**Hand-over after the visit: robot vacuum and mop with charging dock**

The customer is a home-electronics chain that sells floor robots under its own label. Terms are renewed every year and returns weigh heavily, so worn or blocked parts must be dealt with at home or at its repair counters. It wants 200,000 a year.

The robot sweeps, vacuums and mops hard floors in one run and finds its own way, also in the dark.

- It passes under furniture with 110 mm clear, and its rigid body turns round between chair legs 400 mm apart.
- It travels at about 0.3 m/s, crosses 20 mm door thresholds and must not drive off a stair.
- The fan gives 13 kPa. One charge lasts 45 minutes at full suction, and an empty battery is full again within 8 hours.
- It holds 150 g of dust in at least 450 ml, and 235 ml of water.
- Without dust and water it weighs no more than 4 kg, since people carry it upstairs.
- Users clear hair from the brushes without tools. The repair counter changes the battery with one screwdriver.

The dock only charges. It stands against the skirting board and may take 150 mm in width, 150 mm in depth and 110 mm in height. It must accept the customer's existing adapter: 19 V, 1 A, with a 5.5 x 2.1 mm barrel plug.

Both fall under IEC 60335-1, the robot also under part 2-2, and charging is unattended.

We have the usual small-appliance set-up: an assembly hall, circuit assembly, toolmaking, and presses for plastics and rubber. Regular suppliers do die casting, turning, sheet metal, springs, extrusion, sewing, foam, printing, plating, motors and battery packs.

## Design

**A round body between chair legs**

The 400 mm gap decides the plan. A square body that turns in it could be only 400 / √2 = 283 mm wide, yet the two wheel casings with the roller between them take 297 mm. A round body of 350 mm fits. It turns about the wheel axle, and its front, 176 mm ahead, sweeps a 352 mm circle.

For finding its way in the dark, a camera would save height but needs light. A spinning laser scanner does not. Its turret rises from a 79 mm deck to 96.2 mm, still under 110 mm. Because the turret can catch under low furniture, its guard slides back 2 mm against two springs and trips a sensor.

**Dust and water in one run**

Air runs straight back: roller between the wheels, bin behind it, then filter, fan and rear grille. Battery, caster and main board balance this in front.

One drawer for dust and water would be simpler. The bin is about 594 ml inside its walls, and 450 + 235 = 685 ml does not fit. The water therefore gets a flat tank, 17 mm thick, that slides under the rear half and carries the pad. Two sprung latches hold it. Two sprung levers press it down and feed its pump through their tips. Each spring gives about 4.3 N at 20 mm from the pivot, so the contact 30 mm out gets 4.3 x 20 / 30 = 2.9 N.

**Thresholds: ramp, wheels and torque**

The belly clears the floor by 10 mm and rises to 20.2 mm at its rim, so a threshold lifts the front before the caster's small roller meets it. The wheels are 70 mm across and hang on trailing arms that drop 26 mm. The spring presses each wheel down with about 7.6 N at the top of its travel and 4.2 N at full drop.

Full, the robot weighs 3.29 + 0.15 + 0.235 = 3.68 kg, or 18 N a wheel. Lifting a 35 mm wheel radius over 20 mm has a lever of √(35² − 15²) = 31.6 mm, so each wheel needs 0.57 N m. A smooth tyre would need a friction coefficient of 31.6 / 15 = 2.1, hence two staggered rows of tread blocks, 2.2 mm high, that can hook the edge.

Four spur stages give 61:1 and bring a 4,900 rpm motor down to 80 rpm, or 0.29 m/s. At 90% a stage, 0.57 N m asks 14 mN m of the motor. Held to 0.6 A, it gives at most 0.6 A x 14.4 V / 513 rad/s = 17 mN m, before its own losses, so its torque must be measured before that current limit is fixed. The weak spot is the last pinion: 0.6 N m is 48 N at the teeth, and 48 / (5.2 x 0.6 x 0.32) = 48 MPa. Acetal bears that in short peaks, not for long. Normal driving takes 0.1 N m, a sixth of it.

The gear case is itself the arm, with the motor on its pivot axis, so the motor's leads move by only about 5 mm.

**A roller that follows the floor**

The soft-vaned roller sits in a frame that floats on two trunnions, rising 5.4 mm and sinking 1.7 mm. Fixed in the chassis, its guard, 3 mm above the floor, could not give way to the edge of a rug. A rubber bellows joins the moving frame to the bin's well. The roller needs 0.05 N m at 1,300 rpm. A 10 W motor at 3,900 rpm gives 24 mN m, and the 3:1 toothed belt makes that 73 mN m before losses.

The side brush, at the right front, reaches 76 mm from its axis and sweeps edges that a round body misses. Its geared motor is bought.

**Energy for 45 minutes**

Full suction draws 75 W, so 45 minutes take 56 Wh. Four cells in series hold 14.4 V x 2.6 Ah = 37 Wh, which lasts only half an hour. Eight cells hold 75 Wh, an hour when new. They lie across the front in a bay that opens downward, for the repair counter.

The dock takes the given plug and feeds two sprung blades under the robot's charging pads. The blades carry only a 5 V probe through 10 kΩ until the dock finds the robot's own 10 kΩ across them. Three infrared lamps behind a dark window mark a left zone, a right zone and a centre line for homing.

**What 200,000 a year asks of the shapes**

One cavity at 45 s a shot makes 200,000 pieces in 2,500 hours, so nearly all the structure is injection moulded. Most taller walls have 0.6 degrees of draft, and the grille's holes all point the same way so that one slide forms them.

- The chassis is PC-ABS V0, because it lies next to battery, main board and fan. So are the bottom cover, under the battery, and the dock's base, sole and shell, round its live parts. Top shell, bumper and tank are ABS.
- Gears are acetal and nylon, alternating along the train. Infrared windows are polycarbonate.
- One wheel arm serves both sides; only its cover and the casing are handed.
- Bellows and key mat are pressed in rubber and silicone. Flat seals are die-cut.
- Charging pads, dock blades and bumper leaves are stamped strip. Axles and the caster's stem are headed steel.

Motors, fan, pump, battery, filter, bearings, sensors and screws are bought.

**Leads that must not be swapped**

The board's sockets lie along its edges. A wheel-drop switch plugged into the side brush's output would put 14.4 V across a 0.1 A switch, so the drop switches have a plug series of their own. The charging pads' leads sit in the outer ways of a four-way plug. If side brush, pump and speaker shared one plug type, only lead length would keep them apart. On the side brush's 14.4 V the 8 ohm speaker would take 14.4² / 8 = 26 W and could burn, so the pins of their two-way plugs stand at different pitches: 2.5 mm for the side brush, 2 mm for the speaker and 1.5 mm for the pump. Scanner and side sensors are told apart in the same way, with 2 mm and 1.5 mm. The leads must still be laid as planned.

**Building it and opening it again**

Wheel arms, roller module, scanner, bin, tank and dock are built aside. Most sensors, the pads and the caster go onto the chassis first, then wheels, casings, fan and duct from above. The roller module comes from below; bellows, board and scanner follow from above. Top shell and bumper close the robot. Battery, bottom cover and side brush go in last, from below.

For hair, the user unlatches the roller's guard, slides the roller 5 mm off its hexagon and lifts it out. The side brush pulls off, and the caster's roller snaps out. For the battery, tank and side brush come off, then six equal screws.

**Check against the brief**

- Furniture, 110 mm: met, 96.2 mm.
- Turning between legs 400 mm apart: met, 352 mm. The side brush's soft arms and bristles reach further and bend on the legs.
- Dark rooms: to be tested. The laser needs no light, but the mapping is software.
- Speed: met, 0.29 m/s.
- Thresholds, 20 mm: to be tested dry, since the roller's guard, even fully raised, hangs 4 mm below the belly and meets the step about when the wheels do. If it catches there, its front face, only 28 degrees from upright, must become a flatter ramp. With the tank fitted, missed: once the wheels are up and the tail is still down, the pad's front edge lies about 4 mm below the step's top. Tank and pad must slope up by at least 5 mm at that edge, and the bottom cover, now only 4 mm above them, must make room. Still to be worked out are how far back the slope runs, since the water begins 29 mm behind that edge, and where the cover's rear screws and the tank's hooks go, which sit just above it. That costs some mopped area, and the crossing has to be tested wet.
- Stairs: to be tested. Four cliff sensors guard the front and sides. None looks back, so in reverse only the wheel-drop switches stop the robot. Its program must therefore let it back up only along the track that it has just driven, and the manual must keep the dock away from stairs. Reversing belongs in the stair test.
- Suction: 13 kPa is the fan's rating; losses in the air path are to be tested.
- Running time: met when new, 75 Wh / 75 W = 60 minutes.
- Charging in 8 hours: to be tested. 5.2 Ah / 0.8 A = 6.5 hours, plus the taper at the end.
- Dust: met, about 550 ml after filter and finger grips.
- Water: missed until the filler is changed. With its right wall as near the middle as its left one, the chamber would keep only about 229 ml beside hoses, posts and finger dish, 6 ml too little. The right wall therefore stands 11 mm further out, in the dry space beside it. At a mean length of 70 mm and a height of 13 mm that adds 11 x 70 x 13 = 10,000 mm³, or 10 ml, and 229 + 10 = 239 ml. But the filler's collar hangs 2.4 mm below the tank's roof, and when the tank is filled level, the air above the collar's rim can't leave. Over 19,000 mm² that is 19,000 x 2.4 = 46,000 mm³, or 46 ml, so only about 239 - 46 = 193 ml go in. The collar must be notched right up to the roof, and the plug's flange and its recess made 0.8 mm deep instead of 1.6, so that 1.2 mm of plastic stay above the notches. Since 229 ml is an estimate, the first tank must be filled to measure it.
- Mass, 4 kg: met on the 3.29 kg estimate, to be weighed.
- Hair without tools, battery with one screwdriver: met.
- Other worn or blocked parts, at home or at the counter: open. Filter and pad come off by hand, but pump, strainer and nozzles are shut in the welded tank. The customer must be asked whether it will stock whole tanks; if not, the tank needs a screwed and sealed top. The roller's motor and belt come out only once the glued bellows is torn off, so that needs a joint that can be undone.
- Dock: met for the dock itself, 130 wide, 126 deep and 93.4 mm high, with a jack for the given plug. The plug enters at the side, where only 20 mm of the width remain, so a straight one may stand out further; to be tested with the customer's adapter. If it does, the jack must move further in.
- IEC 60335: to be tested. Bottom cover and dock base lie near live parts, and plain ABS might fail the glow-wire test there. Both, and the dock's sole and shell, are therefore moulded in the chassis's PC-ABS V0, which costs more. The beacon baffle, right on the dock's board, is still plain ABS and must change to it too.

Neither the slope at the front edge of tank and pad nor the notched filler is in the model that follows. Both must be settled, the choice between a welded and a screwed tank made, and the water measured, before the moulds of tank and bottom cover are ordered. The stair and glow-wire tests hold up the release, because people could be hurt.

design.py (build123d, millimetres) builds the pieces and their assembly, and ends with product, the parts list, where each made piece names the folder of its shop programs. Its other words: bodies: what moves as one, the first standing still; joins: how the copies of a body hold; joints: a tree, each at 0 in the pose drawn; stops: copies that meet at the end of a range; couples: gears, screws, belts and cables; followers: pushed along until they touch; rolls: how it runs on the floor; springs: their two ends; cables: drawn only; order: each copy with the way it comes from, and how far; show: about six seconds of the product at work; along: threaded on before the wire is fixed; slings: cloth or cord fast to two bodies; bends: pressed aside as the other moves; limbs: a latch, tab or flap that bends as part of its piece; yearly: how many are made in a year; spec: the ratings, loads, sizes and flows of such a product; drives: what moves each axis; tools: tool points with their payload. Part 1 of 4:

FILE: design.py
"""Round robot vacuum and mop with a laser turret, on its charging dock. +y is forward, +x its right side."""
from math import acos, atan2, cos, degrees, hypot, radians, sin, sqrt, tan

from build123d import *
from build123d.topology.shape_core import SkipClean


# Moulding and screws
DRAFT = 0.6
WALL = 2.2
PILOT, CLEAR, BOSS = 2.3, 3.2, 6.4  # for the 2.9 thread-forming screw
SMALL_PILOT, SMALL_CLEAR, SMALL_BOSS = 1.7, 2.4, 4.8  # for the 2.2 one
EAR = 2  # thickness of a screwed lug

# Heights
BELLY_Z, COVER_WALL, RAMP_TOP, SKIRT_Z = 10, 2.4, 20.2, 16.5
FLOOR_Z = 21
FLOOR_TOP = FLOOR_Z + 2.6
LEDGE_Z, LEDGE_TOP = 22.6, 25  # over the bumper's strip
BOSS_TOP = 32
TOWER_TOP = 64
DECK_Z = 76.6
DECK_LOW = DECK_Z - WALL
RIM_Z, TOP_Z, HEIGHT = 78.6, 79, 96.2

# Top shell and panels
BODY_R, RIM_IN, DECK_R, PANEL_R, SHOULDER = 174, 167, 168.2, 162, 5
GAP_X, SHELL_END, RETURN_END = 166, -6, 6  # the slanted gap at each side
GRILLE_Z, GRILLE_PITCH, GRILLE_ROWS, GRILLE_STEP, GRILLE_HALF = 33, 3.5, 11, 1.16, 38
GRILLE_HOLES, GRILLE_WALL, GRILLE_TOP = (1.7, 2, 2.3), 1.3, 72.5
SEAM_Y, SEAM_BACK, SEAM_X, SEAM_GAP = 47, 35, (115, 131), 1
TURRET_Y, TURRET_R, TURRET_OPENING = 47, 39.5, 49.3
SLOT_Z, SLOT_BEVEL, TURRET_POSTS, FLANGE_R = (80, 88), 0.8, (30, 150, 270), 47
SCANNER_HOLE, RIB_Z, PROPS = 74, 69.6, ((47, 68), (50, -18.7))  # ribs under the deck, and the chassis' props that carry it
GUARD_R, TURRET_TRAVEL, TURRET_SPRING_X, TROUGH_BACK, TROUGH_Z = 44, 2, 42.5, -8, 72.3  # the guard gives way to the rear
TURRET_SENSOR, TURRET_SEAT, TURRET_FLAG = (-2, 76.7), 58.4, (-2, 44.5)
KEY_Y, KEY_X, KEY_PAD = 123, 12, (50, 20)
CUP_Z, CUP_FLOOR = 69, 1.6  # screw wells in the deck
PANEL_SCREWS = [(s * x, y) for x, y in ((70, 74), (100, 108), (40, 148)) for s in (1, -1)]
TOWERS = [(s * x, y) for x, y in ((68, 141), (87, 86), (146, -60), (58, -134)) for s in (1, -1)]
HINGE_X, HINGE_Y, HINGE_Z, HINGE_W, HINGE_PIN, HINGE_PIN_D, LID_OPEN = 93, 62, 74, 12, 24, 2.5, 95
HINGE_SCREWS, FOOT_Z, FOOT_SEAT, BRIDGE_Y, BRIDGE_Z = (38, 8), 70.6, 72.2, (46.6, 58.6), 72.4
MAGNET, MAGNET_Z = (-35, -138), (DECK_Z - 3, DECK_Z - 6.4)  # the lid's and the shell's

# Bumper; angles count from straight ahead, to the right
BUMPER_Y, BUMPER_R, BUMPER_Z, BUMPER_IN, BUMPER_END, BUMPER_TRAVEL = 1, 175, 20.4, 166.5, 5, 4
BUMPER_PLAY = 0.4  # over the deck; its strip has 0.5 more under the ledges
STRIP_TOP, STRIP_SCREW_R, STRIP_BOSS_TOP = 22.1, 170, 29
STRIP_SCREWS = (-83, -56, -28, 0, 28, 56, 83)
GUIDE_PEG = (168.5, 12)
WINDOW_Z, FRONT_WINDOW, SIDE_WINDOW = (48, 64), (-70, 70), (103, 124)  # from x to x, and from y to y
LEAF_ANGLE, LEAF_R, LEAF_Z = 34, 143, 29
BUMP_SENSOR, BUMP_SEAT, FLAG_TOP, WALL_SENSOR, WALL_SENSOR_Z = (107, 115), 28, 30, (97, 114), 49
FORK_W, FORK_GAP, FLAG_T = 8.8, 5, 1.6  # a one-sided bump swings the flag 1.4 aside

# Underside
COVER_R, COVER_Y, COVER_BACK = 165.5, -2.3, -46
KNEE_R, FLOOR_R = 149, 163.2  # from the knee the belly rises as a ramp for 20 mm thresholds
COVER_SCREWS = [(s * x, y) for x, y in ((74, 115), (38, 43), (140, -39.5)) for s in (1, -1)]  # the rear pair lies under the tank
COVER_SEAT = 14.5
CLIFFS = [(s * x, y, -s * a) for x, y, a in ((43, 151, 16), (157, 25, 81)) for s in (1, -1)]
CLIFF_SIZE = (30, 10)
PAD_X, PAD_Y, PAD_SIZE, PAD_Z, PAD_SEAT, PAD_SCREW_Y = 40.5, 127, (15, 16), 9.7, 16.5, 111
PAD_LEAD_HOLE = (-26, 103)  # both pads' leads rise through it, plug first
BRUSH, BRUSH_R, BRUSH_ANGLE, DISH, DISH_Z = (117, 94), 76, 86, (113, 87), 14.5
COLLAR_D, COLLAR_Z = 32.6, (13.2, 19)
BRUSH_EARS = [(-20, 7), (17, -11)]
CASTER_Y, CASTER_WELL, CASTER_TRAIL, CASTER_R, CASTER_ROOF, CASTER_SEAT, SOCKET_TOP = 134, 48, 10, 12.5, 26, 32, 44
CASTER_PIN = 28
BATTERY_Y, BATTERY, BAY_ROOF, PLUG_X, PLUG = 69, (144, 38, 38), 52.4, -66.5, (16, 6)  # the cells take 134 of its length

# Wheel modules; the arm's own z runs outboard from its inner face
TRACK, TYRE_D, TYRE_W, HUB_D, TREAD_BLOCKS = 240, 70, 16, 58, 18
ARM_X, ARM_R, ARM_FLOOR, ARM_DEPTH, ARM_RISE, ARM_DROP = 129, 16, 2.6, 13.6, 3, 28
STAGES = [(0.5, 14, 30), (0.5, 14, 40), (0.6, 12, 40), (0.6, 14, 42)]  # module, pinion, wheel
SHIFT, FACE, AXLE_FACE, CLUSTER_LENGTH = 0.25, 4, 5.2, 10.6
SHAFTS = [sum(m * (p + w) / 2 for m, p, w in STAGES[k:]) for k in range(5)]  # from the motor to the axle
ARM_LENGTH = SHAFTS[0]
PIVOT_Y, PIVOT_Z = ARM_LENGTH * cos(radians(ARM_RISE)), TYRE_D / 2 + ARM_LENGTH * sin(radians(ARM_RISE))
ARM_SCREWS = [(u, s * v) for u, v in ((9, 14.6), (45, 12.4)) for s in (1, -1)]
SLEEVE_D, TRUNNION_D, AXLE_D, AXLE_HEX, AXLE_START, AXLE_END = 28.4, 8, 5, 8, -16.5, 16.1
KNURL_D, KNURL_Z, JOURNAL_D = 4.6, (7.4, 13.3), 4  # the knurl's crests pass through the inner bush
MOTOR_HOLES, PIN_Z, PIN_LENGTH = 17, 1, 14
LUG_R, LUG_ANGLE, LUG_END, PEG_D = 25, 80, 4, 5
SPRING_X, SPRING_POST_Y, SPRING_D, WEB_Z = 138.4, -12, 7, (53, 61.6)
CASING_X, CASING_STEP, CASING_Y, CASING_TOP = (107.8, 148.4), (136.2, -21), (-41, 76), 74.2
CASING_SCREWS = [(142.5, -28), (153.5, 46.5), (103, 79.5)]
DROP_X, DROP_STROKE, DROP_TRAVEL = 127, 1.6, 2.2

# Main roller
ROLLER_Y, ROLLER_Z, ROLLER_R, MOUTH_X, VANES, VANE_TWIST = 6, 19.2, 19.2, (-82, 90), 6, 65
HOOD_R, HOOD_END, FRAME_Z, FRAME_X, FRAME_Y = 20.5, 96, 9, 104, (-35, 31.5)
GUARD_Z, GUARD_WALL, LATCH_X, TAB_X = 3, 1.6, (48, -40), (60.5, -52.5)
FLOAT_Y, FLOAT_Z, FLOAT_X, FLOAT_ANGLE, FLOAT_DROP = 55, 17, 78, 6.35, 2  # it rises 5.4 and sinks 1.7 at the roller
PLATE_X, MOTOR_SEAT, ROLLER_MOTOR, BELT_X, BELT_W, BELT_TEETH, BELT_COVER_X = -85, -82.7, (22, 52.8), -89.6, 6, (12, 36), -99
BELT_COVER_SCREWS = [(-3.7, 39.3), (27.7, 24.5)]
THROAT_X, THROAT_Y, THROAT_Z = (-26, 34), (-5, 12.5), (41, 54)
BELLOWS_WALL, FOLD, KEEPER_TOP = 1.35, 3.6, 61  # the slanted folds are 0.8 thick, of 40 Shore A
SCRAPER = [(-12, GUARD_Z), (-12, 1.8), (-7.8, 1.8), (-8.6, 0), (-7.6, 0), (-5, GUARD_Z)]  # y and z: its lip trails on the floor

# Bin, fan and speaker
BIN_X, BIN_Y, BIN_TOP, WELL_TOP = 102, (-89, -22), 73.2, 70
BIN_LID_Z, BIN_HINGE_X, BIN_HINGE_Y, BIN_PIN, BIN_OPEN = 74.2, 78, -92.2, 14, 120
CATCH_W, CATCH_T, CATCH_Z, CATCH_OPEN = 12, 1.2, 64, 5
FLAP_Z, FLAP_T, FLAP_OPEN = (39, 60), 0.8, 70
BIN_MAGNET, BIN_SENSOR = (-82, -86.8, 29), (-82, -101)
FILTER_X, FILTER_Z, FILTER_LAP = 60, (32, 66), 2  # the well laps over its frame, against the suction
FAN_Y, FAN_R, FAN_Z, DUCT_TOP, DUCT_X, RISER_Y = -135, 31, 40, 38.2, 68, -103
FAN_EARS = [(36, -123), (-36, -123), (-31, -157)]
DUCT_SCREWS = [(73, -99), (-73, -99)]
SPEAKER, SPEAKER_ANGLE, SPEAKER_EARS = (-94, -122), -37, 23

# Scanner and board
SCANNER_Z, SCANNER_MOTOR, SCANNER_BELT_Z, PLATTER_R, PLATTER_TOP, SCANNER_ANGLE = 62.5, (52, 22), 68, 30, 74.5, -20
SCANNER_SCREWS = [(s * x, y) for x, y in ((32, 80), (48, 58)) for s in (1, -1)]
HOOD_SCREWS, RANGER_SCREWS = [(22, 7), (-22, 7)], [(14, -18), (-14, -18)]
BOARD_Z, BOARD_T = 55, 1.6
BOARD_OUTLINE = [(s * x, y) for s in (1, -1) for x, y in ((84, 92), (84, 128), (78, 133), (60, 133), (54, 151))[::s]]
BOARD_SCREWS = [(s * x, y) for x, y in ((79.5, 97.5), (32, 132)) for s in (1, -1)]
SOCKETS = {  # the middle of each mouth on the board's edge, and the way that it faces
    "left drop": (-72, 92, 270), "left wheel": (-61, 92, 270), "battery": (-45, 92, 270), "roller": (-23, 92, 270), "pump": (-13.5, 92, 270),
    "turret": (8, 92, 270), "scanner": (20.5, 92, 270), "fan": (45.5, 92, 270), "right wheel": (61, 92, 270), "right drop": (72, 92, 270),
    "side brush": (84, 106.5, 0), "right sensors": (84, 119, 0), "speaker": (-84, 106.5, 180), "left sensors": (-84, 119, 180),
    "right cliff": (47, 151, 90), "left cliff": (-47, 151, 90), "charging pads": (-31, 151, 90)}
RECEIVER_X, VANE_TOP = 4.5, 68  # the two dock receivers, and the vane between them

# Tank and pad, fitted for mopping; for dry work they pull out to the rear
TANK_R, TANK_Z, TANK_TOP, TANK_WALL, TANK_FRONT, LIP_Y, WET_X, WET_RIGHT, WET_Y = 172, 3, 18, 2, COVER_BACK, -37.5, 98, 109, -65  # the water reaches further out on the right
TONGUE_X, TONGUE_ROOT, NOTCH_X, POCKET_T = 107, -56, 114, 0.8  # the pad's pocket slips over the tongue
OUTLETS, MANIFOLD, STRAINER, FILLER = [(x, -86) for x in (-57, 0, 57)], (0, -117), (-74, -96), (66, -128)
PUMP, PUMP_ANGLE, GLAND_Y = (-124, -100), -51, -122
TAIL_Y, TAIL_Z, TAIL_R = -162.5, 5.4, 4.6
HOOK_X, HOOK_Y, HOOK_Z, HOOK_TOP, HOOK_W, HOOK_PLAY = 140, -68, 11, TANK_TOP - 0.25, 9, 0.5
LATCH_Y, LATCH_END, LATCH_SEAT, LATCH_TRAVEL = -73, 127, 116, 3.5
CONTACT, PRESS_PIVOT, PRESS_SPRING_Y, PRESS_ROOF = (121, -66), (-96, 27), -76, 42
PRESS_SCREWS, PRESS_LEAD_TOP = (-55, -106), 39
CONTACT_Z = 20.2

# Dock
DOCK_X, DOCK_Y, DOCK_H, DOCK_R, DOCK_FLOOR, FOOT_Y = 65, (178, 234), 93.4, 17, 7, 108
DOCK_WINDOW_Z, DOCK_WINDOW_END, DOCK_WINDOW_R, PORT = (12, 89), 204, 3, (215, 18)
DOCK_TOWERS, DOCK_TOWER_TOP = [(36, 211), (-36, 211)], 80
DOCK_BOARD_Z, DOCK_BOARD_SCREWS, DOCK_BOARD_REST = BOARD_Z, [(21.5, 209), (-21.5, 209)], (0, 226)  # level with the robot's receivers
DOCK_BOARD_OUTLINE = [(s * x, y) for s in (1, -1) for x, y in ((12, 184), (12, 202), (27, 202), (27, 229))[::s]]
DOCK_SOCKETS = {"jack": (27, 223.5, 0), "blades": (-27, 223.5, 180)}
LAMP_Y, LAMP_X, LAMP_ANGLE, SLIT, BAFFLE_BACK, BAFFLE_TOP = 211, 10.3, 15, 3.6, 216, 66.4
JACK_X, JACK = (48, 61.6), (9, 11)
DOCK_FEET = [(s * x, y) for x, y in ((50, 220), (54, 196)) for s in (1, -1)]
SOLE_Z, SOLE_SCREWS = (0.3, 1.6), [(s * x, y) for x, y in ((28, 170), (22, 224)) for s in (1, -1)]
BLADE_ROOT, BLADE_LEAD_HOLE = 188, (-22, 196)

# Stamped strips: width, thickness, inner radius, length behind the screw, flats, and the bends between them
BUMPER_LEAF = dict(width=10, t=0.4, radius=2, tail=6, flats=(12, 44.2), bends=(60,))
CHARGING_PAD = dict(width=PAD_SIZE[0], t=0.5, radius=0.5, tail=4, flats=(11.5, 4.8, PAD_SIZE[1] - 2, 1.5), bends=(-90, 90, 90))
DOCK_BLADE = dict(width=10, t=0.6, radius=1.2, tail=5, flats=(9, 4, 42, 7.9, 5.5, 7), bends=(-30, 30, 50, -50, -35))


# Outlines and drafted features

def poly(*points):
    """A face through the points; a third number rounds that corner."""
    turn = sum(a[0] * b[1] - a[1] * b[0] for a, b in zip(points, points[1:] + points[:1]))
    face = Face(Wire.make_polygon([(p[0], p[1], 0) for p in (points if turn > 0 else points[::-1])]))
    for x, y, radius in (p for p in points if len(p) > 2 and p[2]):
        face = face.fillet_2d(radius, [face.vertices().sort_by_distance((x, y, 0))[0]])
    return face


def twin(*points):
    """A face that is the same on both sides of x = 0, from the points of its right half."""
    return poly(*points, *[(-p[0], *p[1:]) for p in reversed(points)])


def rect(x0, x1, y0, y1, r=0):
    return poly((x0, y0, r), (x1, y0, r), (x1, y1, r), (x0, y1, r))


def patch(x, y, w, h, r=0, angle=0):
    return Pos(x, y) * Rot(0, 0, angle) * rect(-w / 2, w / 2, -h / 2, h / 2, r)


def disc(x, y, d):
    return Face(Wire.make_circle(d / 2, Plane((x, y, 0))))


def discs(places, d):
    return [disc(x, y, d) for x, y in places]


def polar(r, angle, centre=(0, 0)):
    return centre[0] + r * cos(radians(angle)), centre[1] + r * sin(radians(angle))


def hull(a, da, b, db):
    """Two circles and the tangents between them."""
    way = degrees(atan2(b[1] - a[1], b[0] - a[0]))
    side = degrees(acos((da - db) / 2 / hypot(b[0] - a[0], b[1] - a[1])))
    p = [polar(da / 2, way + k, a) for k in (side, 180, -side)] + [polar(db / 2, way + k, b) for k in (-side, 0, side)]
    return Face(Wire([Edge.make_three_point_arc(*p[:3]), Edge.make_line(p[2], p[3]), Edge.make_three_point_arc(*p[3:]), Edge.make_line(p[5], p[0])]))


def slot(a, b, width):
    return hull(a, width, b, width)


def sector(r0, r1, a0, a1, centre=(0, 0)):
    outer, inner = ([polar(r, a, centre) for a in (a0, (a0 + a1) / 2, a1)] for r in (r1, r0))
    return Face(Wire([Edge.make_three_point_arc(*outer), Edge.make_line(outer[2], inner[2]), Edge.make_three_point_arc(*inner[::-1]), Edge.make_line(inner[0], outer[0])]))


def arc_slot(r, width, a0, a1):
    return merge(sector(r - width / 2, r + width / 2, a0, a1), disc(*polar(r, a0), width), disc(*polar(r, a1), width))


def hexagon(flats):
    return poly(*[polar(flats / sqrt(3), a) for a in range(0, 360, 60)])


def each(things):
    """Faces or solids, one by one, from a shape or from nested lists of shapes."""
    if isinstance(things, (list, tuple)):
        return [one for thing in things for one in each(thing)]
    return list(things.solids() or things.faces())


def one(things):
    things = each(things)
    return things[0] if len(things) == 1 else Compound(things)


def merge(*shapes):
    first, *others = each(shapes)
    return one(first.fuse(*others))


def less(shape, *others):
    return one([part.cut(*each(others)) for part in each(shape)])


def within(shape, other):
    return one([common for part in each(shape) if (common := part.intersect(other))])


def both(*shapes):
    """The shapes, and their mirror images on the left side."""
    return each(shapes) + [shape.mirror(Plane.YZ) for shape in each(shapes)]


def prism(outline, z0, z1, draft=None, on=Plane.XY):
    """Solids that have the outline at z0 and narrow toward z1. Walls to 3 high go without draft."""
    draft = DRAFT * (abs(z1 - z0) > 3.001) if draft is None else draft
    solids = []
    for face in each(outline):
        solid = Solid.extrude(Pos(0, 0, z0) * face, (0, 0, z1 - z0))
        if draft:
            sides = [f for f in solid.faces() if f.bounding_box().size.Z > abs(z1 - z0) / 2]
            solid = solid.draft(sides, Plane((0, 0, z0), z_dir=(0, 0, z1 - z0)), draft)
        solids.append(on.location * solid)
    return one(solids)


def turned(*points, at=(0, 0)):
    """A solid of revolution about an upright axis, from (radius, z) points."""
    return Pos(*at) * Rot(0, 0, 13) * Solid.revolve(Plane.XZ.location * poly(*points), 360, Axis.Z)


def pad(outline, z0, z1, draft=None, on=Plane.XY):
    add(each(prism(outline, z0, z1, draft, on)))


def pocket(outline, z0, z1, draft=None, on=Plane.XY):
    remove(prism(outline, z0, z1, draft, on))


def bore(outline, z0, z1, on=Plane.XY):
    pocket(outline, z0, z1, 0, on)


def remove(*solids):
    add(each(solids), mode=Mode.SUBTRACT)


def bosses(places, z0, z1, d=BOSS, pilot=PILOT, depth=9):
    """Screw bosses that stand on z0 and are cored from their free end at z1."""
    pad(discs(places, d + 2 * abs(z1 - z0) * tan(radians(DRAFT))), z0, z1)
    pocket(discs(places, pilot + lean(depth)), z1, z1 + (depth if z0 > z1 else -depth))


def gear(module, teeth, shift, gap_first=False):
    """An involute spur gear of 20 degrees, with a tooth or a gap on +x."""
    pitch = module * teeth / 2
    base, tip, root = pitch * cos(radians(20)), pitch + module * (1 + shift), pitch - module * (1.25 - shift)
    roll = lambda r: degrees(tan(acos(base / r)) - acos(base / r))
    half = lambda r: 90 / teeth + degrees((shift * tan(radians(20)) - 0.04) * module / pitch) + roll(pitch) - roll(max(r, base))
    start = max(base, root + 0.05)
    radii, edges = (start, (start + tip) / 2, tip), []
    for k in range(teeth):
        a = (k + gap_first / 2) * 360 / teeth
        up, down = [polar(r, a - half(r)) for r in radii], [polar(r, a + half(r)) for r in reversed(radii)]
        before, after, following = (polar(root, a + b) for b in (-half(start), half(start), 360 / teeth - half(start)))
        edges += [Edge.make_line(before, up[0]), Edge.make_three_point_arc(*up), Edge.make_line(up[2], down[0]),
                  Edge.make_three_point_arc(*down), Edge.make_line(down[2], after), Edge.make_line(after, following)]
    return Face(Wire(edges))


def ahead(r, angle, centre=(0, 0)):
    return polar(r, 90 - angle, centre)


def lean(height):
    return height * tan(radians(DRAFT))


# The skin

GUARD_SCREWS = [polar(GUARD_R, a, (0, TURRET_Y)) for a in TURRET_POSTS]
LID_SCREWS = [(s * HINGE_X, y) for s in (1, -1) for y in HINGE_SCREWS]


def shell_room(top):
    """The plan of the room under the deck: closed at the rear, open ahead of the side gaps."""
    x, y = GAP_X - WALL, SHELL_END - 0.9
    return prism(twin((230, 230), (230, RETURN_END), (x, RETURN_END), (x, y), (x + 14, y - 14), (x + 14, -190)), FLOOR_Z, top)


def finger_tray(more=0):
    return sector(156 - more, 166 + more, 262.3 - more / 3, 277.7 + more / 3)


def pin_grooves(more=0):
    """Each is long enough to lay the pin in beside its hinge, with room behind it to push it home."""
    half = HINGE_PIN_D / 2 + 0.07 + more
    return both(rect(HINGE_X - HINGE_W / 2 - HINGE_PIN - 12 - more, HINGE_X + HINGE_PIN / 2 + 0.3 + more, HINGE_Y - half, HINGE_Y + half))


def hinge_lanes(y0, y1, more=0):
    return both(rect(HINGE_X - HINGE_W / 2 - 0.4 - more, HINGE_X + HINGE_W / 2 + 0.4 + more, y0, y1))


def guard_slots(width):
    """The guard's bosses slide in them."""
    return [slot((x, y), (x, y - TURRET_TRAVEL), width) for x, y in GUARD_SCREWS]


def troughs(more=0):
    """For the guard's springs and the fingers that they press on."""
    back = TURRET_Y + TROUGH_BACK
    return both(rect(TURRET_SPRING_X - 2.2 - more, TURRET_SPRING_X + 2.2 + more, back - more, back + LATCH_SPRING["fitted_length"] + 2.6 + more))


def bin_opening():
    """With notches for the hinges and the catch of the bin's lid."""
    return merge(rect(-BIN_X - 2.5, BIN_X + 2.5, BIN_Y[0] - 2.5, BIN_Y[1] + 1.5, 6), both(patch(BIN_HINGE_X, BIN_HINGE_Y, BIN_PIN + 4, 10, 1.5)),
                 patch(sum(THROAT_X) / 2, BIN_Y[1], CATCH_W + 4, 7.4, 1))


def deck_ribs():
    """A ring under the turret, tied to the props beside the bin."""
    x, y = PROPS[1]
    ties = both(slot(polar(SCANNER_HOLE / 2 + 1, 305, (0, TURRET_Y)), (x - 2, y + 2), 1.6))
    return merge(disc(0, TURRET_Y, SCANNER_HOLE + 3.4), ties, rect(-x - 25, x + 25, y + 1, y + 2.6))


def grille_holes():
    """They shrink toward the grille's rounded border."""
    holes = []
    for column in range(-GRILLE_HALF, GRILLE_HALF + 1):
        for row in range(GRILLE_ROWS):
            angle, from_end, from_edge = column * GRILLE_STEP, GRILLE_HALF - abs(column), min(row, GRILLE_ROWS - 1 - row)
            if from_end + from_edge >= 2:
                d = GRILLE_HOLES[min(from_end, from_edge, from_end + from_edge - 2, 2)] * (1 + cos(radians(angle))) / 2
                x, y = ahead(BODY_R - 1, 180 + angle)
                # All holes lie along y, the way of the mould's one slide
                holes.append(Solid.make_cylinder(d / 2, 6, Plane((x, y + 3, GRILLE_Z + row * GRILLE_PITCH), x_dir=(1, 0, 0), z_dir=(0, -1, 0))))
    return holes


def grille_flats(r):
    """The corners of a wall that is flat across each column of holes, so that the slide's pins shut on flats."""
    return [ahead(r, 180 + (column + 0.5) * GRILLE_STEP) for column in range(-GRILLE_HALF - 3, GRILLE_HALF + 3)]


def grille_inside():
    flats = grille_flats(BODY_R - GRILLE_WALL)
    return prism(poly(*flats, (-110, -100), (110, -100)), FLOOR_Z, GRILLE_TOP)


def grille_outside():
    flats = grille_flats(BODY_R - 0.02)
    return prism(poly(*flats, (flats[-1][0] - 20, flats[-1][1] + 17), (-150, -190), (150, -190), (flats[0][0] + 20, flats[0][1] + 17)), FLOOR_Z, TOP_Z, -DRAFT)


def plain_shell():
    top_r = BODY_R - lean(RIM_Z - FLOOR_Z)
    outside = turned((0, FLOOR_Z), (BODY_R, FLOOR_Z), (top_r, RIM_Z, SHOULDER), (RIM_IN + 0.3, RIM_Z, 0.6), (RIM_IN, DECK_Z), (0, DECK_Z))
    inside = turned((0, FLOOR_Z), (BODY_R - WALL, FLOOR_Z), (top_r - WALL, DECK_LOW, 1), (0, DECK_LOW))
    rear = twin((GAP_X, RETURN_END + 2), (GAP_X, SHELL_END), (GAP_X + 14, SHELL_END - 14), (GAP_X + 14, -190))
    flag_x, flag_y = TURRET_FLAG[0], TURRET_Y + TURRET_FLAG[1]
    with BuildPart() as shell:
        add(within(outside, prism(rear, FLOOR_Z, TOP_Z)))
        remove(within(inside, shell_room(TOP_Z)))
        remove(grille_inside(), grille_outside())
        # Front of the deck; the bumper's flange slides over its edge
        pad(within(disc(0, 0, 2 * DECK_R), twin((GAP_X - 2, 4), (GAP_X - 2, RETURN_END + 2), (175, RETURN_END + 2), (175, 170))), DECK_LOW, DECK_Z)
        # Wells, saddles and bosses under the deck
        pad(discs(PANEL_SCREWS, 9.4), DECK_LOW, CUP_Z)
        pad(merge(deck_ribs(), guard_slots(8.6)), DECK_LOW, RIB_Z)
        pad(troughs(1.5), DECK_LOW, TROUGH_Z - 1.4)
        pad(pin_grooves(1.9), DECK_LOW, HINGE_Z - HINGE_PIN_D / 2 - 1.9)
        pad(hinge_lanes(*BRIDGE_Y, 1), DECK_LOW, BRIDGE_Z)  # the open lid's stops
        pad(both([patch(HINGE_X + s * (HINGE_W / 2 + 1.7), HINGE_Y - 6, 2, 38) for s in (1, -1)]), DECK_LOW, DECK_LOW - 4)
        pad(disc(*MAGNET, 12.6), DECK_LOW, MAGNET_Z[1] + 1.4)
        pad(disc(*MAGNET, 9.4), MAGNET_Z[1] + 1.4, MAGNET_Z[1] - 1.6)
        pad(finger_tray(1.6), DECK_LOW, 70.5)
        bosses(TOWERS, DECK_LOW, TOWER_TOP, depth=10.5)
        pocket(discs(PANEL_SCREWS, 5.6), DECK_Z, CUP_Z + CUP_FLOOR)
        bore(discs(PANEL_SCREWS, SMALL_CLEAR), CUP_Z, DECK_Z)
        pocket(guard_slots(SMALL_BOSS + 0.45), DECK_Z, RIB_Z)
        pocket(troughs(), DECK_Z, TROUGH_Z)
        pocket(finger_tray(), DECK_Z, 72.2)
        pocket(pin_grooves(0.03), DECK_Z, HINGE_Z - HINGE_PIN_D / 2 - 0.05)
        bore([hinge_lanes(HINGE_SCREWS[1] - 5, BRIDGE_Y[0]), hinge_lanes(BRIDGE_Y[1], HINGE_Y + 5)], DECK_Z, 70)
        pocket(disc(*MAGNET, 9.6), DECK_Z, MAGNET_Z[1] + 3)
        bore(disc(*MAGNET, 6.15), MAGNET_Z[1], DECK_Z)
        pocket(slot((-15, KEY_Y), (15, KEY_Y), KEY_PAD[1] + 4.4), DECK_Z, DECK_Z - 1)
        # Openings for bin, scanner and keys
        bore([bin_opening(), slot((-KEY_X, KEY_Y), (KEY_X, KEY_Y), 16), patch(flag_x, flag_y - TURRET_TRAVEL / 2, FLAG_T + 1.6, TURRET_TRAVEL + 5)], DECK_LOW, DECK_Z)
        pocket(disc(0, TURRET_Y, SCANNER_HOLE), RIB_Z, DECK_Z)
    return shell.part


def make_top_shell():
    with BuildPart() as shell:
        add(plain_shell())
        with SkipClean():
            add(shell.part.cut(*grille_holes()), clean=False, mode=Mode.REPLACE)
    return shell.part


def top_plate(side):
    """The round top, ahead of the seam (side 1) or behind it (-1)."""
    shift = side * SEAM_GAP / 2
    half = twin((170, side * 170), (170, SEAM_BACK + shift), (SEAM_X[1] + shift / 3, SEAM_BACK + shift, 12), (SEAM_X[0] + shift / 3, SEAM_Y + shift, 12))
    blank = less(turned((0, DECK_Z), (PANEL_R, DECK_Z), (PANEL_R, TOP_Z, 1), (0, TOP_Z)),
                 turned((0, DECK_Z), (TURRET_OPENING, DECK_Z), (TURRET_OPENING, TOP_Z - 0.7), (TURRET_OPENING + 0.7, TOP_Z), (0, TOP_Z), at=(0, TURRET_Y)))
    return within(blank, prism(half, DECK_Z - 1, TOP_Z + 1, 0))


def make_lid():
    with BuildPart() as lid:
        add(top_plate(-1))
        # Bosses of the hinges, and the seat of the magnet that keeps it shut
        bosses(LID_SCREWS, DECK_Z, FOOT_SEAT, SMALL_BOSS, SMALL_PILOT, 5.5)
        pad(less(disc(*MAGNET, 8.6), disc(*MAGNET, 6.15)), DECK_Z, MAGNET_Z[0])
    return lid.part


def make_front_panel():
    with BuildPart() as panel:
        add(top_plate(1))
        bore(slot((-15, KEY_Y), (15, KEY_Y), KEY_PAD[1] + 0.6), DECK_Z, TOP_Z)
        chamfer(panel.faces().sort_by(Axis.Z)[-1].inner_wires()[0].edges(), 0.7)
        bosses(PANEL_SCREWS, DECK_Z, CUP_Z + CUP_FLOOR, SMALL_BOSS, SMALL_PILOT, 6)
        # Ribs that shut the hinge pins in
        pad(both([patch(HINGE_X + s * (HINGE_W / 2 + 3.2), HINGE_Y, 5, 1.6) for s in (1, -1)]), DECK_Z, HINGE_Z + HINGE_PIN_D / 2 + 0.1)
        pad(both(patch(HINGE_X - HINGE_PIN / 2 - 1.3, HINGE_Y, 2, 1.6)), DECK_Z, HINGE_Z - 0.4)
    return panel.part


def make_hinge():
    """A gooseneck about its pin, x forward and y up."""
    screws, top, stop = [(y - HINGE_Y, 0) for y in HINGE_SCREWS], DECK_Z - HINGE_Z, BRIDGE_Z - HINGE_Z
    arm = Rot(0, 0, LID_OPEN) * poly((2, -0.4), (-2, -0.4), (-3, stop - 0.5), (-17, stop + 0.06), (-19.5, stop - 4.6), (0.5, -4))
    foot = rect(screws[1][0] - 4, -16.4, FOOT_Z - HINGE_Z, top, 0.6)
    outline = merge(sector(16.1, 20.6, 184, LID_OPEN + 197), arm, disc(0, 0, 4.8), foot)
    with BuildPart() as hinge:
        pad(outline, 0, HINGE_W / 2)
        pad(outline, 0, -HINGE_W / 2)
        bore(disc(0, 0, HINGE_PIN_D + 0.2), -HINGE_W, HINGE_W)
        pocket(slot(*screws, SMALL_BOSS + 0.5), -top, HINGE_Z - FOOT_SEAT, on=Plane.XZ)
        bore(discs(screws, SMALL_CLEAR), -top, HINGE_Z - FOOT_Z + 0.5, Plane.XZ)
    return hinge.part


def make_key_mat():
    half, top = (KEY_PAD[0] - KEY_PAD[1]) / 2, TOP_Z - 0.4
    with BuildPart() as mat:
        pad(slot((-half, 0), (half, 0), KEY_PAD[1] + 4), DECK_Z - 1, DECK_Z)
        pad(slot((-half, 0), (half, 0), KEY_PAD[1]), DECK_Z, top)
        fillet(mat.faces().sort_by(Axis.Z)[-1].edges(), 0.6)
        pocket(slot((-half, 0), (half, 0), KEY_PAD[1] - 3), DECK_Z - 1, top - 1.6)
        pad(discs([(KEY_X, 0), (-KEY_X, 0)], 5.4), top - 1.6, BOARD_Z + BOARD_T + 5.1)  # stems that stop 0.1 over the switches; the soft roof takes up the scatter
    return mat.part


def turret_slot(post):
    """The scanner's view from one post to the next."""
    view = prism(sector(34, 46, post + 3, post + 117), *SLOT_Z, 0)
    return view.fillet(1.8, view.edges().filter_by(GeomType.LINE).filter_by(lambda e: e.length > 10))


def make_turret_guard():
    """A second bumper: it slides on the deck, against two springs, and its flag cuts a sensor's beam."""
    foot_r, finger_y = TURRET_R + 2.2, TROUGH_BACK + LATCH_SPRING["fitted_length"] + 1.2
    with BuildPart() as guard:
        add(turned((0, HEIGHT), (TURRET_R, HEIGHT, 0.8), (foot_r, DECK_Z + 1.4, 0.6), (FLANGE_R, DECK_Z + 1.4, 0.5), (FLANGE_R, DECK_Z),
                   (foot_r - 2.3, DECK_Z), (TURRET_R - 2.2, HEIGHT - 2, 1), (0, HEIGHT - 2)))
        remove([turret_slot(a) for a in TURRET_POSTS])
        outside = guard.faces().filter_by(GeomType.CONE).sort_by(SortBy.AREA)[-1]
        chamfer([edge for edge in outside.edges() if SLOT_Z[0] - 0.1 < edge.center().Z < SLOT_Z[1] + 0.1 and edge.bounding_box().size.Z < 8.1], SLOT_BEVEL)
        # Ribs behind the posts, bosses, spring fingers and flag
        pad([patch(*polar(37.1, a), 3.4, 2.8, 0, a) for a in TURRET_POSTS], HEIGHT - 1.5, DECK_Z)
        pad([patch(*polar(39, a), 2, 2.4, 0, a) for a in TURRET_POSTS], SLOT_Z[1], DECK_Z)
        bosses([polar(GUARD_R, a) for a in TURRET_POSTS], DECK_Z, RIB_Z - 0.2, SMALL_BOSS, SMALL_PILOT, 7.1)
        pad(both(patch(TURRET_SPRING_X, finger_y, 3.6, 2)), DECK_Z, TROUGH_Z + 0.4)
        pad(patch(*TURRET_FLAG, FLAG_T + 0.3, 4.2), DECK_Z, TURRET_SEAT - 1)
    return guard.part


def countersink(at, z0, z1):
    """For the countersunk 2.2 screw, from below."""
    return turned((0, z0), (2, z0), (SMALL_CLEAR / 2, z0 + 0.8), (SMALL_CLEAR / 2, z1), (0, z1), at=at)


def bumper_plan():
    """All that lies ahead of the bumper's slanted ends, about the bumper's own centre."""
    return twin((180, 190), (180, BUMPER_END - BUMPER_Y - 14), (GAP_X - 6, BUMPER_END - BUMPER_Y + 6))


def bumper_wall(z):
    """The radius of the bumper's inner face."""
    return BUMPER_R - 2.4 - lean(z - BUMPER_Z)


def window_opening(span, more=0):
    """A prism through the bumper: along y in front, along x at the right side."""
    r = (WINDOW_Z[1] - WINDOW_Z[0]) / 2
    outline = slot((span[0] + r, WINDOW_Z[0] + r), (span[1] - r, WINDOW_Z[0] + r), 2 * (r + more))
    return prism(outline, -190, -90, 0, Plane.XZ) if span == FRONT_WINDOW else prism(outline, 90, 190, 0, Plane.YZ)


def bumper_skin(inner, outer):
    """A ring between two distances outward of the bumper's inner face."""
    low, high = bumper_wall(30), bumper_wall(70)
    return turned((low + inner, 30), (low + outer, 30), (high + outer, 70), (high + inner, 70))


def make_bumper():
    wall = turned((bumper_wall(BUMPER_Z), BUMPER_Z), (BUMPER_R, BUMPER_Z), (BUMPER_R - 0.05, 23.5), (bumper_wall(24.5) + 2, 24.5),
                  (bumper_wall(RIM_Z) + 2, RIM_Z, SHOULDER), (BUMPER_IN, RIM_Z, 0.6), (BUMPER_IN, DECK_Z + BUMPER_PLAY + 0.05), (bumper_wall(DECK_Z), DECK_Z + BUMPER_PLAY, 1))
    with BuildPart() as bumper:
        add(within(wall, prism(bumper_plan(), BUMPER_Z, TOP_Z)))
        pad([slot(ahead(STRIP_SCREW_R, a), ahead(STRIP_SCREW_R + 1.6, a), 4.6) for a in STRIP_SCREWS], STRIP_BOSS_TOP, STRIP_TOP)
        bore(discs([ahead(STRIP_SCREW_R, a) for a in STRIP_SCREWS], SMALL_PILOT), STRIP_TOP, STRIP_BOSS_TOP - 1)
        # Infrared windows
        remove(window_opening(FRONT_WINDOW), window_opening(SIDE_WINDOW))
    return bumper.part


def bumper_window(span):
    with BuildPart() as window:
        add(within(bumper_skin(0, 2), window_opening(span, -0.15)))
        add(within(bumper_skin(-1.4, 0), window_opening(span, 2)))
    return window.part


def make_front_window():
    return bumper_window(FRONT_WINDOW)


def make_side_window():
    return bumper_window(SIDE_WINDOW)


def make_bumper_strip():
    places = [ahead(STRIP_SCREW_R, a) for a in STRIP_SCREWS]
    flag_y = BUMP_SENSOR[1] - BUMPER_Y
    with BuildPart() as strip:
        pad(within(sector(BUMPER_IN, bumper_wall(STRIP_TOP) - 0.15, -10, 190), bumper_plan()), BUMPER_Z, STRIP_TOP)
        remove([countersink(place, BUMPER_Z, STRIP_TOP) for place in places])
        # Guide pegs, and the flags that enter the bump sensors
        pad(both(disc(GUIDE_PEG[0], GUIDE_PEG[1] - BUMPER_Y, 2.6)), STRIP_TOP, LEDGE_TOP + 0.3)
        pad(both(patch(BUMP_SENSOR[0], flag_y + 16, FLAG_T, 4.4)), STRIP_TOP, FLAG_TOP)
    return strip.part


# Chassis and underside

GEARMOTOR_SCREWS = [(BRUSH[0] + x, BRUSH[1] + y) for x, y in BRUSH_EARS]
SPEAKER_SCREWS = [polar(s * SPEAKER_EARS, SPEAKER_ANGLE, SPEAKER) for s in (1, -1)]
LEAF_SCREWS = [ahead(LEAF_R, s * LEAF_ANGLE) for s in (1, -1)]
BUMP_SCREWS = [(s * BUMP_SENSOR[0], BUMP_SENSOR[1]) for s in (1, -1)]
PAD_SCREWS = [(s * PAD_X, PAD_SCREW_Y) for s in (1, -1)]
CAP_SCREWS = [(s * CONTACT[0], y) for s in (1, -1) for y in PRESS_SCREWS]
ALL_CASING_SCREWS = [(s * x, y) for s in (1, -1) for x, y in CASING_SCREWS]
FAN_SEAT = FAN_Z + 6
POSTS = [(BOARD_SCREWS, BOARD_Z), (FAN_EARS, FAN_SEAT), ([WALL_SENSOR], WALL_SENSOR_Z)]  # tall ones, cored from below


def wheel_opening(front):
    return poly((110, -38.6), (134, -38.6), (134, -19), (146.3, -19), (146.3, front), (110, front))


def battery_bay(more=0):
    return patch(0, BATTERY_Y, BATTERY[0] + 2 + 2 * more, BATTERY[1] + 1.6 + 2 * more, 1.5 + more)


def bin_well(more=0):
    return rect(-BIN_X - 0.6 - more, BIN_X + 0.6 + more, BIN_Y[0] - 1.3 - more, BIN_Y[1] + 0.6 + more, 6 + more)


def well_mouth():
    """The lead-in for the bin and its gasket."""
    return prism(bin_well(1.4), WELL_TOP, WELL_TOP - 2, 30)


def upright_slot(y, z, width, end):
    """In the y-z plane: a round seat about (y, z) that opens toward the height end."""
    return hull((y, z), width, (y, end), width + 2 * lean(abs(end - z)))


def fork_ribs(x, y):
    return [patch(x + s * (FORK_W / 2 + 0.8), y - 1, 1.3, 4) for s in (1, -1)]


def floor_outline():
    x = GAP_X - WALL - 0.4
    rear = within(disc(0, 0, 2 * BODY_R - 5.2), twin((x, 0), (x, SHELL_END - 1.2), (x + 14, SHELL_END - 15.2), (x + 14, -180)))
    front = less(within(disc(0, 0, 2 * FLOOR_R), rect(-170, 170, -10, 170)), patch(*polar(15, 39, BRUSH), 10, 15, 0, 39))
    return merge(rear, front, both(within(sector(160, 165.2, 0, 15), rect(0, 180, RETURN_END + 0.6, 100))))


def ledges():
    """They guide the bumper's strip, and the front ones take its knocks."""
    side = merge(within(sector(158, 166.8, 0, 23), rect(CASING_X[1] + 3.4, 180, RETURN_END + 0.6, 100)), sector(165, 170.4, 16, 24), rect(GAP_X + 0.4, 171.4, 4.5, 15), rect(160, 168, RETURN_END + 0.6, 15))
    return both(side, merge(sector(158, 169.3, 67.5, 80.5), sector(158, FLOOR_R - 0.4, 64, 84)))

def make_chassis():
    """The floor with its wells, saddles and bosses."""
    peg_slot = slot((GUIDE_PEG[0], GUIDE_PEG[1] - 0.2), (GUIDE_PEG[0], GUIDE_PEG[1] - BUMPER_TRAVEL + 0.2), 3)
    with BuildPart() as chassis:
        pad(floor_outline(), FLOOR_Z, FLOOR_TOP)
        pad(ledges(), LEDGE_Z, LEDGE_TOP)
        pad([disc(*BRUSH, 34), both(sector(158, 166.6, 14, 30))], LEDGE_Z, FLOOR_TOP)
        # Rim walls, the exhaust chamber's wall and stiffening ribs
        pad(sector(168.8, 171.1, 220, 320), FLOOR_TOP, 28)
        pad(both(sector(168.4, 171.2, 319, 352)), FLOOR_TOP, WELL_TOP)
        pad(both(sector(162.5, 169.6, 337.3, 338)), FLOOR_TOP, TOWER_TOP - 2)
        pad([sector(160.8, FLOOR_R - 0.2, *span) for span in ((51, 64.5), (83.5, 96.5), (115.5, 129), (137, 147))], FLOOR_TOP, 42)
        pad(poly((35, -143), (65, -143), (81, -111), (114, -111), (114, -113.4), (82.5, -113.4), (66.5, -145.4), (35, -145.4)), FLOOR_TOP, 72)
        pad(both(rect(104.6, 106.6, -19, 38), rect(21, 62, 121, 122.6), rect(69, 102, 40.5, 42.1), rect(52, 53.6, 90, 121.5), rect(104, 163, -47.6, -46),
                 rect(88, 89.6, -110, -92), rect(134, 135.6, -103.5, -47)), FLOOR_TOP, 40)
        # Bin well, with notches for the bellows and the filter
        pad(bin_well(2.4), FLOOR_TOP, WELL_TOP)
        pocket(bin_well(lean(WELL_TOP - FLOOR_TOP)), WELL_TOP, FLOOR_TOP)
        remove(well_mouth())
        pocket(rect(THROAT_X[0] - 1.5, THROAT_X[1] + 1.5, -26, -15), WELL_TOP, THROAT_Z[0] - 1.3)
        pocket(rect(FILTER_LAP - FILTER_X, FILTER_X - FILTER_LAP, -98, -85), WELL_TOP, FILTER_Z[0] + FILTER_LAP)
        # Battery bay and caster socket
        pad(battery_bay(WALL), FLOOR_Z, BAY_ROOF + WALL)
        pad(battery_bay(WALL), FLOOR_Z, SKIRT_Z)
        pad(disc(0, CASTER_Y, CASTER_WELL + 2 * WALL), FLOOR_Z, CASTER_SEAT + WALL)
        pad([disc(0, CASTER_Y, 9), [patch(*polar(10, a, (0, CASTER_Y)), 12, 1.4, 0, a) for a in (0, 90, 180, 270)]], CASTER_SEAT + WALL, SOCKET_TOP)
        pad(rect(-1.25, 1.25, SOCKETS["right cliff"][1] + 0.5, FLOOR_R - 0.4), FLOOR_TOP, VANE_TOP)  # each dock receiver sees its own side
        pocket(battery_bay(), SKIRT_Z, BAY_ROOF)
        pocket(disc(0, CASTER_Y, CASTER_WELL), FLOOR_Z, CASTER_SEAT)
        bore([disc(0, CASTER_Y, 4.25), patch(PLUG_X, BATTERY_Y, PLUG[0] + 0.3, PLUG[1] + 0.3, 0.6, 90)], CASTER_SEAT, BAY_ROOF + WALL)
        # Props of the deck round the turret
        pad(both(patch(*PROPS[0], 2.6, 6)), BAY_ROOF + WALL, DECK_LOW - 0.1)
        pad(both(patch(PROPS[1][0], PROPS[1][1] - 0.2, 7, 2.6)), FLOOR_TOP, DECK_LOW - 0.1)
        # Saddles of the wheel arms and the press levers
        pad(both(patch(CASING_X[0] - 1.7, PIVOT_Y, 2.6, SLEEVE_D + 4.4), patch(CASING_X[1] + 1.7, PIVOT_Y, 2.6, TRUNNION_D + 4.4)), FLOOR_TOP, PIVOT_Z - 1)
        remove(both(prism(disc(PIVOT_Y, PIVOT_Z, SLEEVE_D + 0.3), 104, 108, 0, Plane.YZ), prism(disc(PIVOT_Y, PIVOT_Z, TRUNNION_D + 0.3), 148, 152, 0, Plane.YZ)))
        pad(both([patch(CONTACT[0] + s * 6, PRESS_PIVOT[0], 3, 6.4) for s in (1, -1)]), FLOOR_TOP, PRESS_PIVOT[1] + 0.5)
        remove(both(prism(upright_slot(*PRESS_PIVOT, 3.25, 34), CONTACT[0] - 8, CONTACT[0] + 8, 0, Plane.YZ)))
        pad(both(patch(CONTACT[0], -73, 6, 2)), FLOOR_TOP, PRESS_PIVOT[1] - 2.35)
        # Below the floor: skirts beside the wheels, saddles of the roller frame, and backing for the charging pads
        pad(both(rect(106, 108.2, COVER_BACK + 2.4, 38)), FLOOR_Z, SKIRT_Z)
        pad(both(patch(FLOAT_X + 5.3, FLOAT_Y, 4, 8.4)), FLOOR_Z, FLOAT_Z - 2.4)
        remove(both(prism(upright_slot(FLOAT_Y, FLOAT_Z, 4.3, 10), FLOAT_X + 2, FLOAT_X + 8, 0, Plane.YZ)))
        pad(both(patch(PAD_X, PAD_Y + 2, 10, 1.8)), FLOOR_Z, PAD_Z + CHARGING_PAD["t"])
        # Bosses
        pad(discs(TOWERS, 11.6), FLOOR_TOP, TOWER_TOP)
        pocket(discs(TOWERS, 7.6), FLOOR_Z, TOWER_TOP - EAR)
        bore(discs(TOWERS, CLEAR), TOWER_TOP - EAR, TOWER_TOP)
        bosses(ALL_CASING_SCREWS + GEARMOTOR_SCREWS + SPEAKER_SCREWS + DUCT_SCREWS + CAP_SCREWS + [BIN_SENSOR], FLOOR_TOP, BOSS_TOP)
        for places, top in POSTS:
            bosses(places, FLOOR_TOP, top)
            pocket(discs(places, 3.6), FLOOR_Z, top - 10.8)
        bosses(SCANNER_SCREWS, BAY_ROOF + WALL, SCANNER_Z, depth=8.4)
        bosses(LEAF_SCREWS, FLOOR_TOP, LEAF_Z, 5.6, SMALL_PILOT, 6.7)
        bosses(BUMP_SCREWS, FLOOR_TOP, BUMP_SEAT, SMALL_BOSS, SMALL_PILOT, 5.6)
        bosses([TURRET_SENSOR], BAY_ROOF + WALL, TURRET_SEAT, SMALL_BOSS, SMALL_PILOT, 6.1)
        # Ribs and a peg that keep leaves and sensors from turning about their one screw
        pad(both([Pos(*LEAF_SCREWS[0]) * Rot(0, 0, -LEAF_ANGLE) * patch(s * (BUMPER_LEAF["width"] / 2 + 0.8), -3.5, 1.3, 4) for s in (1, -1)]), FLOOR_TOP, LEAF_Z + 1.2)
        pad(both(fork_ribs(*BUMP_SENSOR)), FLOOR_TOP, BUMP_SEAT + 1.4)
        pad(fork_ribs(*TURRET_SENSOR), BAY_ROOF + WALL, TURRET_SEAT + 1.4)
        pad(patch(WALL_SENSOR[0] - 5, WALL_SENSOR[1], 5, 2.6), FLOOR_TOP, WALL_SENSOR_Z)
        pad(disc(WALL_SENSOR[0] - 5.5, WALL_SENSOR[1], 1.8), WALL_SENSOR_Z, WALL_SENSOR_Z + EAR)
        bosses(COVER_SCREWS, FLOOR_Z, COVER_SEAT, depth=10)
        bosses(PAD_SCREWS, FLOOR_Z, PAD_SEAT, 5.6, SMALL_PILOT, 8)
        # Openings
        bore([both(wheel_opening(73.5), rect(FLOAT_X - 1, FLOAT_X + 4, 30, 50), disc(*CONTACT, 9)), rect(-102, 104, -17.5, 38.5), disc(*BRUSH, 28.4),
              both(peg_slot), disc(*PAD_LEAD_HOLE, 11),
              [patch(x, y, CLIFF_SIZE[0] + 0.3, CLIFF_SIZE[1] + 0.3, 2, a) for x, y, a in CLIFFS]], FLOOR_Z, FLOOR_TOP)
        bore([both(peg_slot), [[patch(x, y, CLIFF_SIZE[0] + 0.3, CLIFF_SIZE[1] + 0.3, 2, a), patch(x, y, CLIFF_SIZE[0] + 3.6, 5.6, 0, a)] for x, y, a in CLIFFS]], FLOOR_TOP, LEDGE_TOP)
        pocket(both(rect(FLOAT_X - 1, FLOAT_X + 4, 39, 44)), 40, FLOOR_TOP)
    return chassis.part


def dish(lift):
    """The hollow that the side brush turns in."""
    return turned((0, 5), (44, 5), (44, BELLY_Z - 0.6 + lift), (24, DISH_Z + lift, 30), (0, DISH_Z + lift), at=DISH)


def tank_hook():
    return poly((HOOK_X, COVER_BACK + 1), (HOOK_X + HOOK_W, COVER_BACK + 1), (HOOK_X + HOOK_W, HOOK_Y + 2), (HOOK_X + HOOK_W - 1.2, HOOK_Y), (HOOK_X + 0.5, HOOK_Y),
                (HOOK_X - 3, HOOK_Y + 3.8), (HOOK_X - 3, HOOK_Y + 5), (HOOK_X, HOOK_Y + 5))


def belly(inset):
    """The bowl of the underside, so far inside its outer face; its rim leaves room for the bumper's travel."""
    bowl = turned((0, BELLY_Z + inset), (KNEE_R, BELLY_Z + inset, 25), (COVER_R, RAMP_TOP + inset), (COVER_R, 25), (0, 25), at=(0, COVER_Y))
    return less(bowl, dish(inset))


def arm_reliefs():
    """Inside the cover, for the arms at full drop"""
    return both(prism(poly((49, 14), (57, 19.2), (57, 22), (49, 22)), ARM_X - 1, 146.2, 0, Plane.YZ))


def cliff_notch(x, y, angle, more=0):
    return patch(*polar(4.5, angle + 90, (x, y)), CLIFF_SIZE[0] + 3 + 2 * more, CLIFF_SIZE[1] + 12 + 2 * more, 4.5 + more, angle)


def hook_core():
    """The hooks are channels, open below."""
    return both(rect(HOOK_X + 2.4, HOOK_X + HOOK_W - 2.4, HOOK_Y + 3, COVER_BACK - 0.5, 1))


def cliff_bevels():
    return prism([cliff_notch(*cliff, 3.4) for cliff in CLIFFS[:2]], BELLY_Z, BELLY_Z + 5, 34)


def make_bottom_cover():
    with BuildPart() as cover:
        add(within(belly(0), prism(rect(-170, 170, COVER_BACK, 170), FLOOR_Z, 5)))
        remove(within(belly(COVER_WALL), prism(rect(-170, 170, COVER_BACK + 2, 170), FLOOR_Z, 5)))
        remove(arm_reliefs())
        # The tank's hooks, with roots and gussets at the rear screws
        pad(both(tank_hook()), HOOK_TOP, HOOK_Z)
        pad(both(rect(HOOK_X - 3, HOOK_X + HOOK_W + 0.5, COVER_BACK + 0.2, COVER_BACK + 3)), HOOK_Z, FLOOR_Z)
        add(within(prism(both(rect(HOOK_X + 4.4, HOOK_X + 7.4, COVER_BACK + 2, COVER_BACK + 20)), BELLY_Z, FLOOR_Z), belly(1)))
        pocket(hook_core(), HOOK_Z, HOOK_TOP - 2.4)
        pad(both(patch(FLOAT_X + 5.3, FLOAT_Y, 3.6, 3.6)), BELLY_Z + 1.5, FLOAT_Z - 2.15)  # under the roller frame's trunnions
        pad(discs(COVER_SCREWS, 10.4), BELLY_Z + 1.8, COVER_SEAT)
        pocket(discs(COVER_SCREWS, 7.4), BELLY_Z - 0.5, COVER_SEAT - 1.8)
        bore(discs(COVER_SCREWS, CLEAR), BELLY_Z, COVER_SEAT)
        # Collar round the side brush, label, and the bevelled frames of charging pads and cliff sensors
        pad(disc(*BRUSH, COLLAR_D), *COLLAR_Z[::-1])
        bore(disc(*BRUSH, COLLAR_D), COLLAR_Z[1], FLOOR_Z)
        pocket(patch(0, 71, 100, 32, 4), BELLY_Z - 1, BELLY_Z + 0.6)
        pocket(both(patch(PAD_X, PAD_Y, 24.4, 25, 5)), BELLY_Z, BELLY_Z + 0.9, 55)
        remove(cliff_bevels())
        pocket([both(wheel_opening(50), patch(PAD_X, PAD_Y, PAD_SIZE[0] + 0.5, PAD_SIZE[1] + 0.5)), rect(-FRAME_X - 1.2, FRAME_X + 1.2, FRAME_Y[0] - 1.8, FRAME_Y[1] + 1.2, 1),
                disc(0, CASTER_Y, CASTER_WELL + 0.6), disc(*BRUSH, 29), [cliff_notch(*cliff) for cliff in CLIFFS]], BELLY_Z - 0.5, FLOOR_Z + 0.5)
    return cover.part


def stamped(width, t, radius, tail, flats, bends):
    """A bent strip along y, with its screw hole at the origin and its root's underside on z = 0."""
    point, way, lower, upper = (-tail, 0), 0, [], []
    over = lambda p, a: polar(t, a + 90, p)
    for flat, bend in zip(flats, (*bends, 0)):
        end = polar(flat, way, point)
        lower.append(Edge.make_line(point, end))
        upper.append(Edge.make_line(over(point, way), over(end, way)))
        point = end
        if bend:
            r = radius + t if bend > 0 else -radius
            ways = (way, way + bend / 2, way + bend)
            arc = [polar(r, a - 90, polar(r, way + 90, end)) for a in ways]
            lower.append(Edge.make_three_point_arc(*arc))
            upper.append(Edge.make_three_point_arc(*map(over, arc, ways)))
            point, way = arc[2], ways[2]
    ends = [Edge.make_line((-tail, 0), (-tail, t)), Edge.make_line(point, over(point, way))]
    with BuildPart() as part:
        pad(Face(Wire(lower + upper + ends)), -width / 2, width / 2, 0, Plane.YZ)
        bore(disc(0, 0, SMALL_CLEAR), 0, t)
    return part.part


def make_bumper_leaf():
    return stamped(**BUMPER_LEAF)


def make_charging_pad():
    return stamped(**CHARGING_PAD)


def caster_dome(inset):
    r = CASTER_WELL / 2 - 1.3
    return turned((0, 6 + inset), (r - inset - 0.2, 6 + inset, 15 - inset), (r - inset, 24), (0, 24))


def caster_well():
    """Its front follows the roller's barrel."""
    return prism(within(rect(-11.4, 11.4, -30, 10), disc(0, -20, 48.6)), 4, CASTER_ROOF)


def caster_jaws():
    """The pin's seats, and the slits that let their jaws spring."""
    y, end = -CASTER_TRAIL, CASTER_PIN / 2 + 0.2
    seat = merge(disc(y, CASTER_R, 3), Pos(y, 0) * twin((1.25, CASTER_R), (1.25, CASTER_R - 1.6), (1.9, 4)))
    return [prism(seat, -end, end, 0, Plane.YZ), prism([patch(0, y + s * 3.4, 2 * end, 1.4) for s in (1, -1)], 4, 15.5)]


def make_caster_fork():
    """The roller's pin snaps into two pairs of jaws, and is prised out to clear hair."""
    with BuildPart() as fork:
        add(caster_dome(0))
        remove(caster_dome(2))
        add(within(prism(rect(-13.4, 13.4, -18, 6.2), 4, CASTER_ROOF + 2), merge(caster_dome(1), prism(disc(0, 0, 43.4), 24, 30))))
        add(within(prism(patch(0, -CASTER_TRAIL, CASTER_PIN + 3.2, 10.8), 4, 17), caster_dome(1)))
        pad(disc(0, 0, 9), CASTER_ROOF + 2, CASTER_SEAT)
        remove(caster_well(), caster_jaws())
        bore(disc(0, 0, 3.96), CASTER_ROOF, CASTER_SEAT)
    return fork.part


def make_caster_roller():
    """A barrel on a web."""
    half = 10.4
    barrel = Face(Wire([Edge.make_three_point_arc((9.8, -half), (CASTER_R, 0), (9.8, half)), Edge.make_line((9.8, half), (0, half)),
                        Edge.make_line((0, half), (0, -half)), Edge.make_line((0, -half), (9.8, -half))]))
    with BuildPart() as roller:
        revolve(Plane.XZ.location * barrel, Axis.Z)
        for s in (1, -1):
            pocket(disc(0, 0, 17.6), s * half, s * 1.1)
            pad(disc(0, 0, 7.4), s * 1.1, s * (half + 0.6))
            pocket(disc(0, 0, 3.44), s * (half + 0.6), 0)
    return roller.part


def make_caster_stem():
    """Its head's seat on z = 0, with a knurl for the fork and the groove of a DIN 6799 3.2 clip."""
    groove = SOCKET_TOP - CASTER_ROOF + 0.1
    with BuildPart() as stem:
        add(turned((0, -1.5), (3.2, -1.5), (3.5, -1.2), (3.5, 0), (2, 0), (2, groove), (1.6, groove), (1.6, groove + 0.65), (2, groove + 0.65),
                   (2, groove + 2.5), (1.6, groove + 2.9), (0, groove + 2.9)))
    return stem.part


def brush_arm_z(r):
    """The height of a side brush arm's middle."""
    return 9.4 - 0.2 * (r - 12)


def make_bristle_tuft():
    """Along x from the brush's axis; it fans out on the floor."""
    rows = [(34, 1.1, 1.1, brush_arm_z(34)), (43, 1.2, 1.1, brush_arm_z(43)), (56, 2.3, 1, 1.4), (BRUSH_R, 4.4, 0.8, 0.9)]
    with BuildPart() as tuft:
        add(Solid.make_loft([Wire.make_ellipse(w + 0.01, h, Plane((x, 0, z), x_dir=(0, 1, 0), z_dir=(1, 0, 0))) for x, w, h, z in rows], ruled=True))
    return tuft.part


def output_barbs(more=0):
    """On the gearmotor's square output; the soft hub snaps over them."""
    return prism(twin((3 + more, 8.6 - more), (3.5 + more, 10), (3.5 + more, 10.4 + more), (3, 10.6 + more)), -2 - more, 2 + more, 0, Plane.XZ)
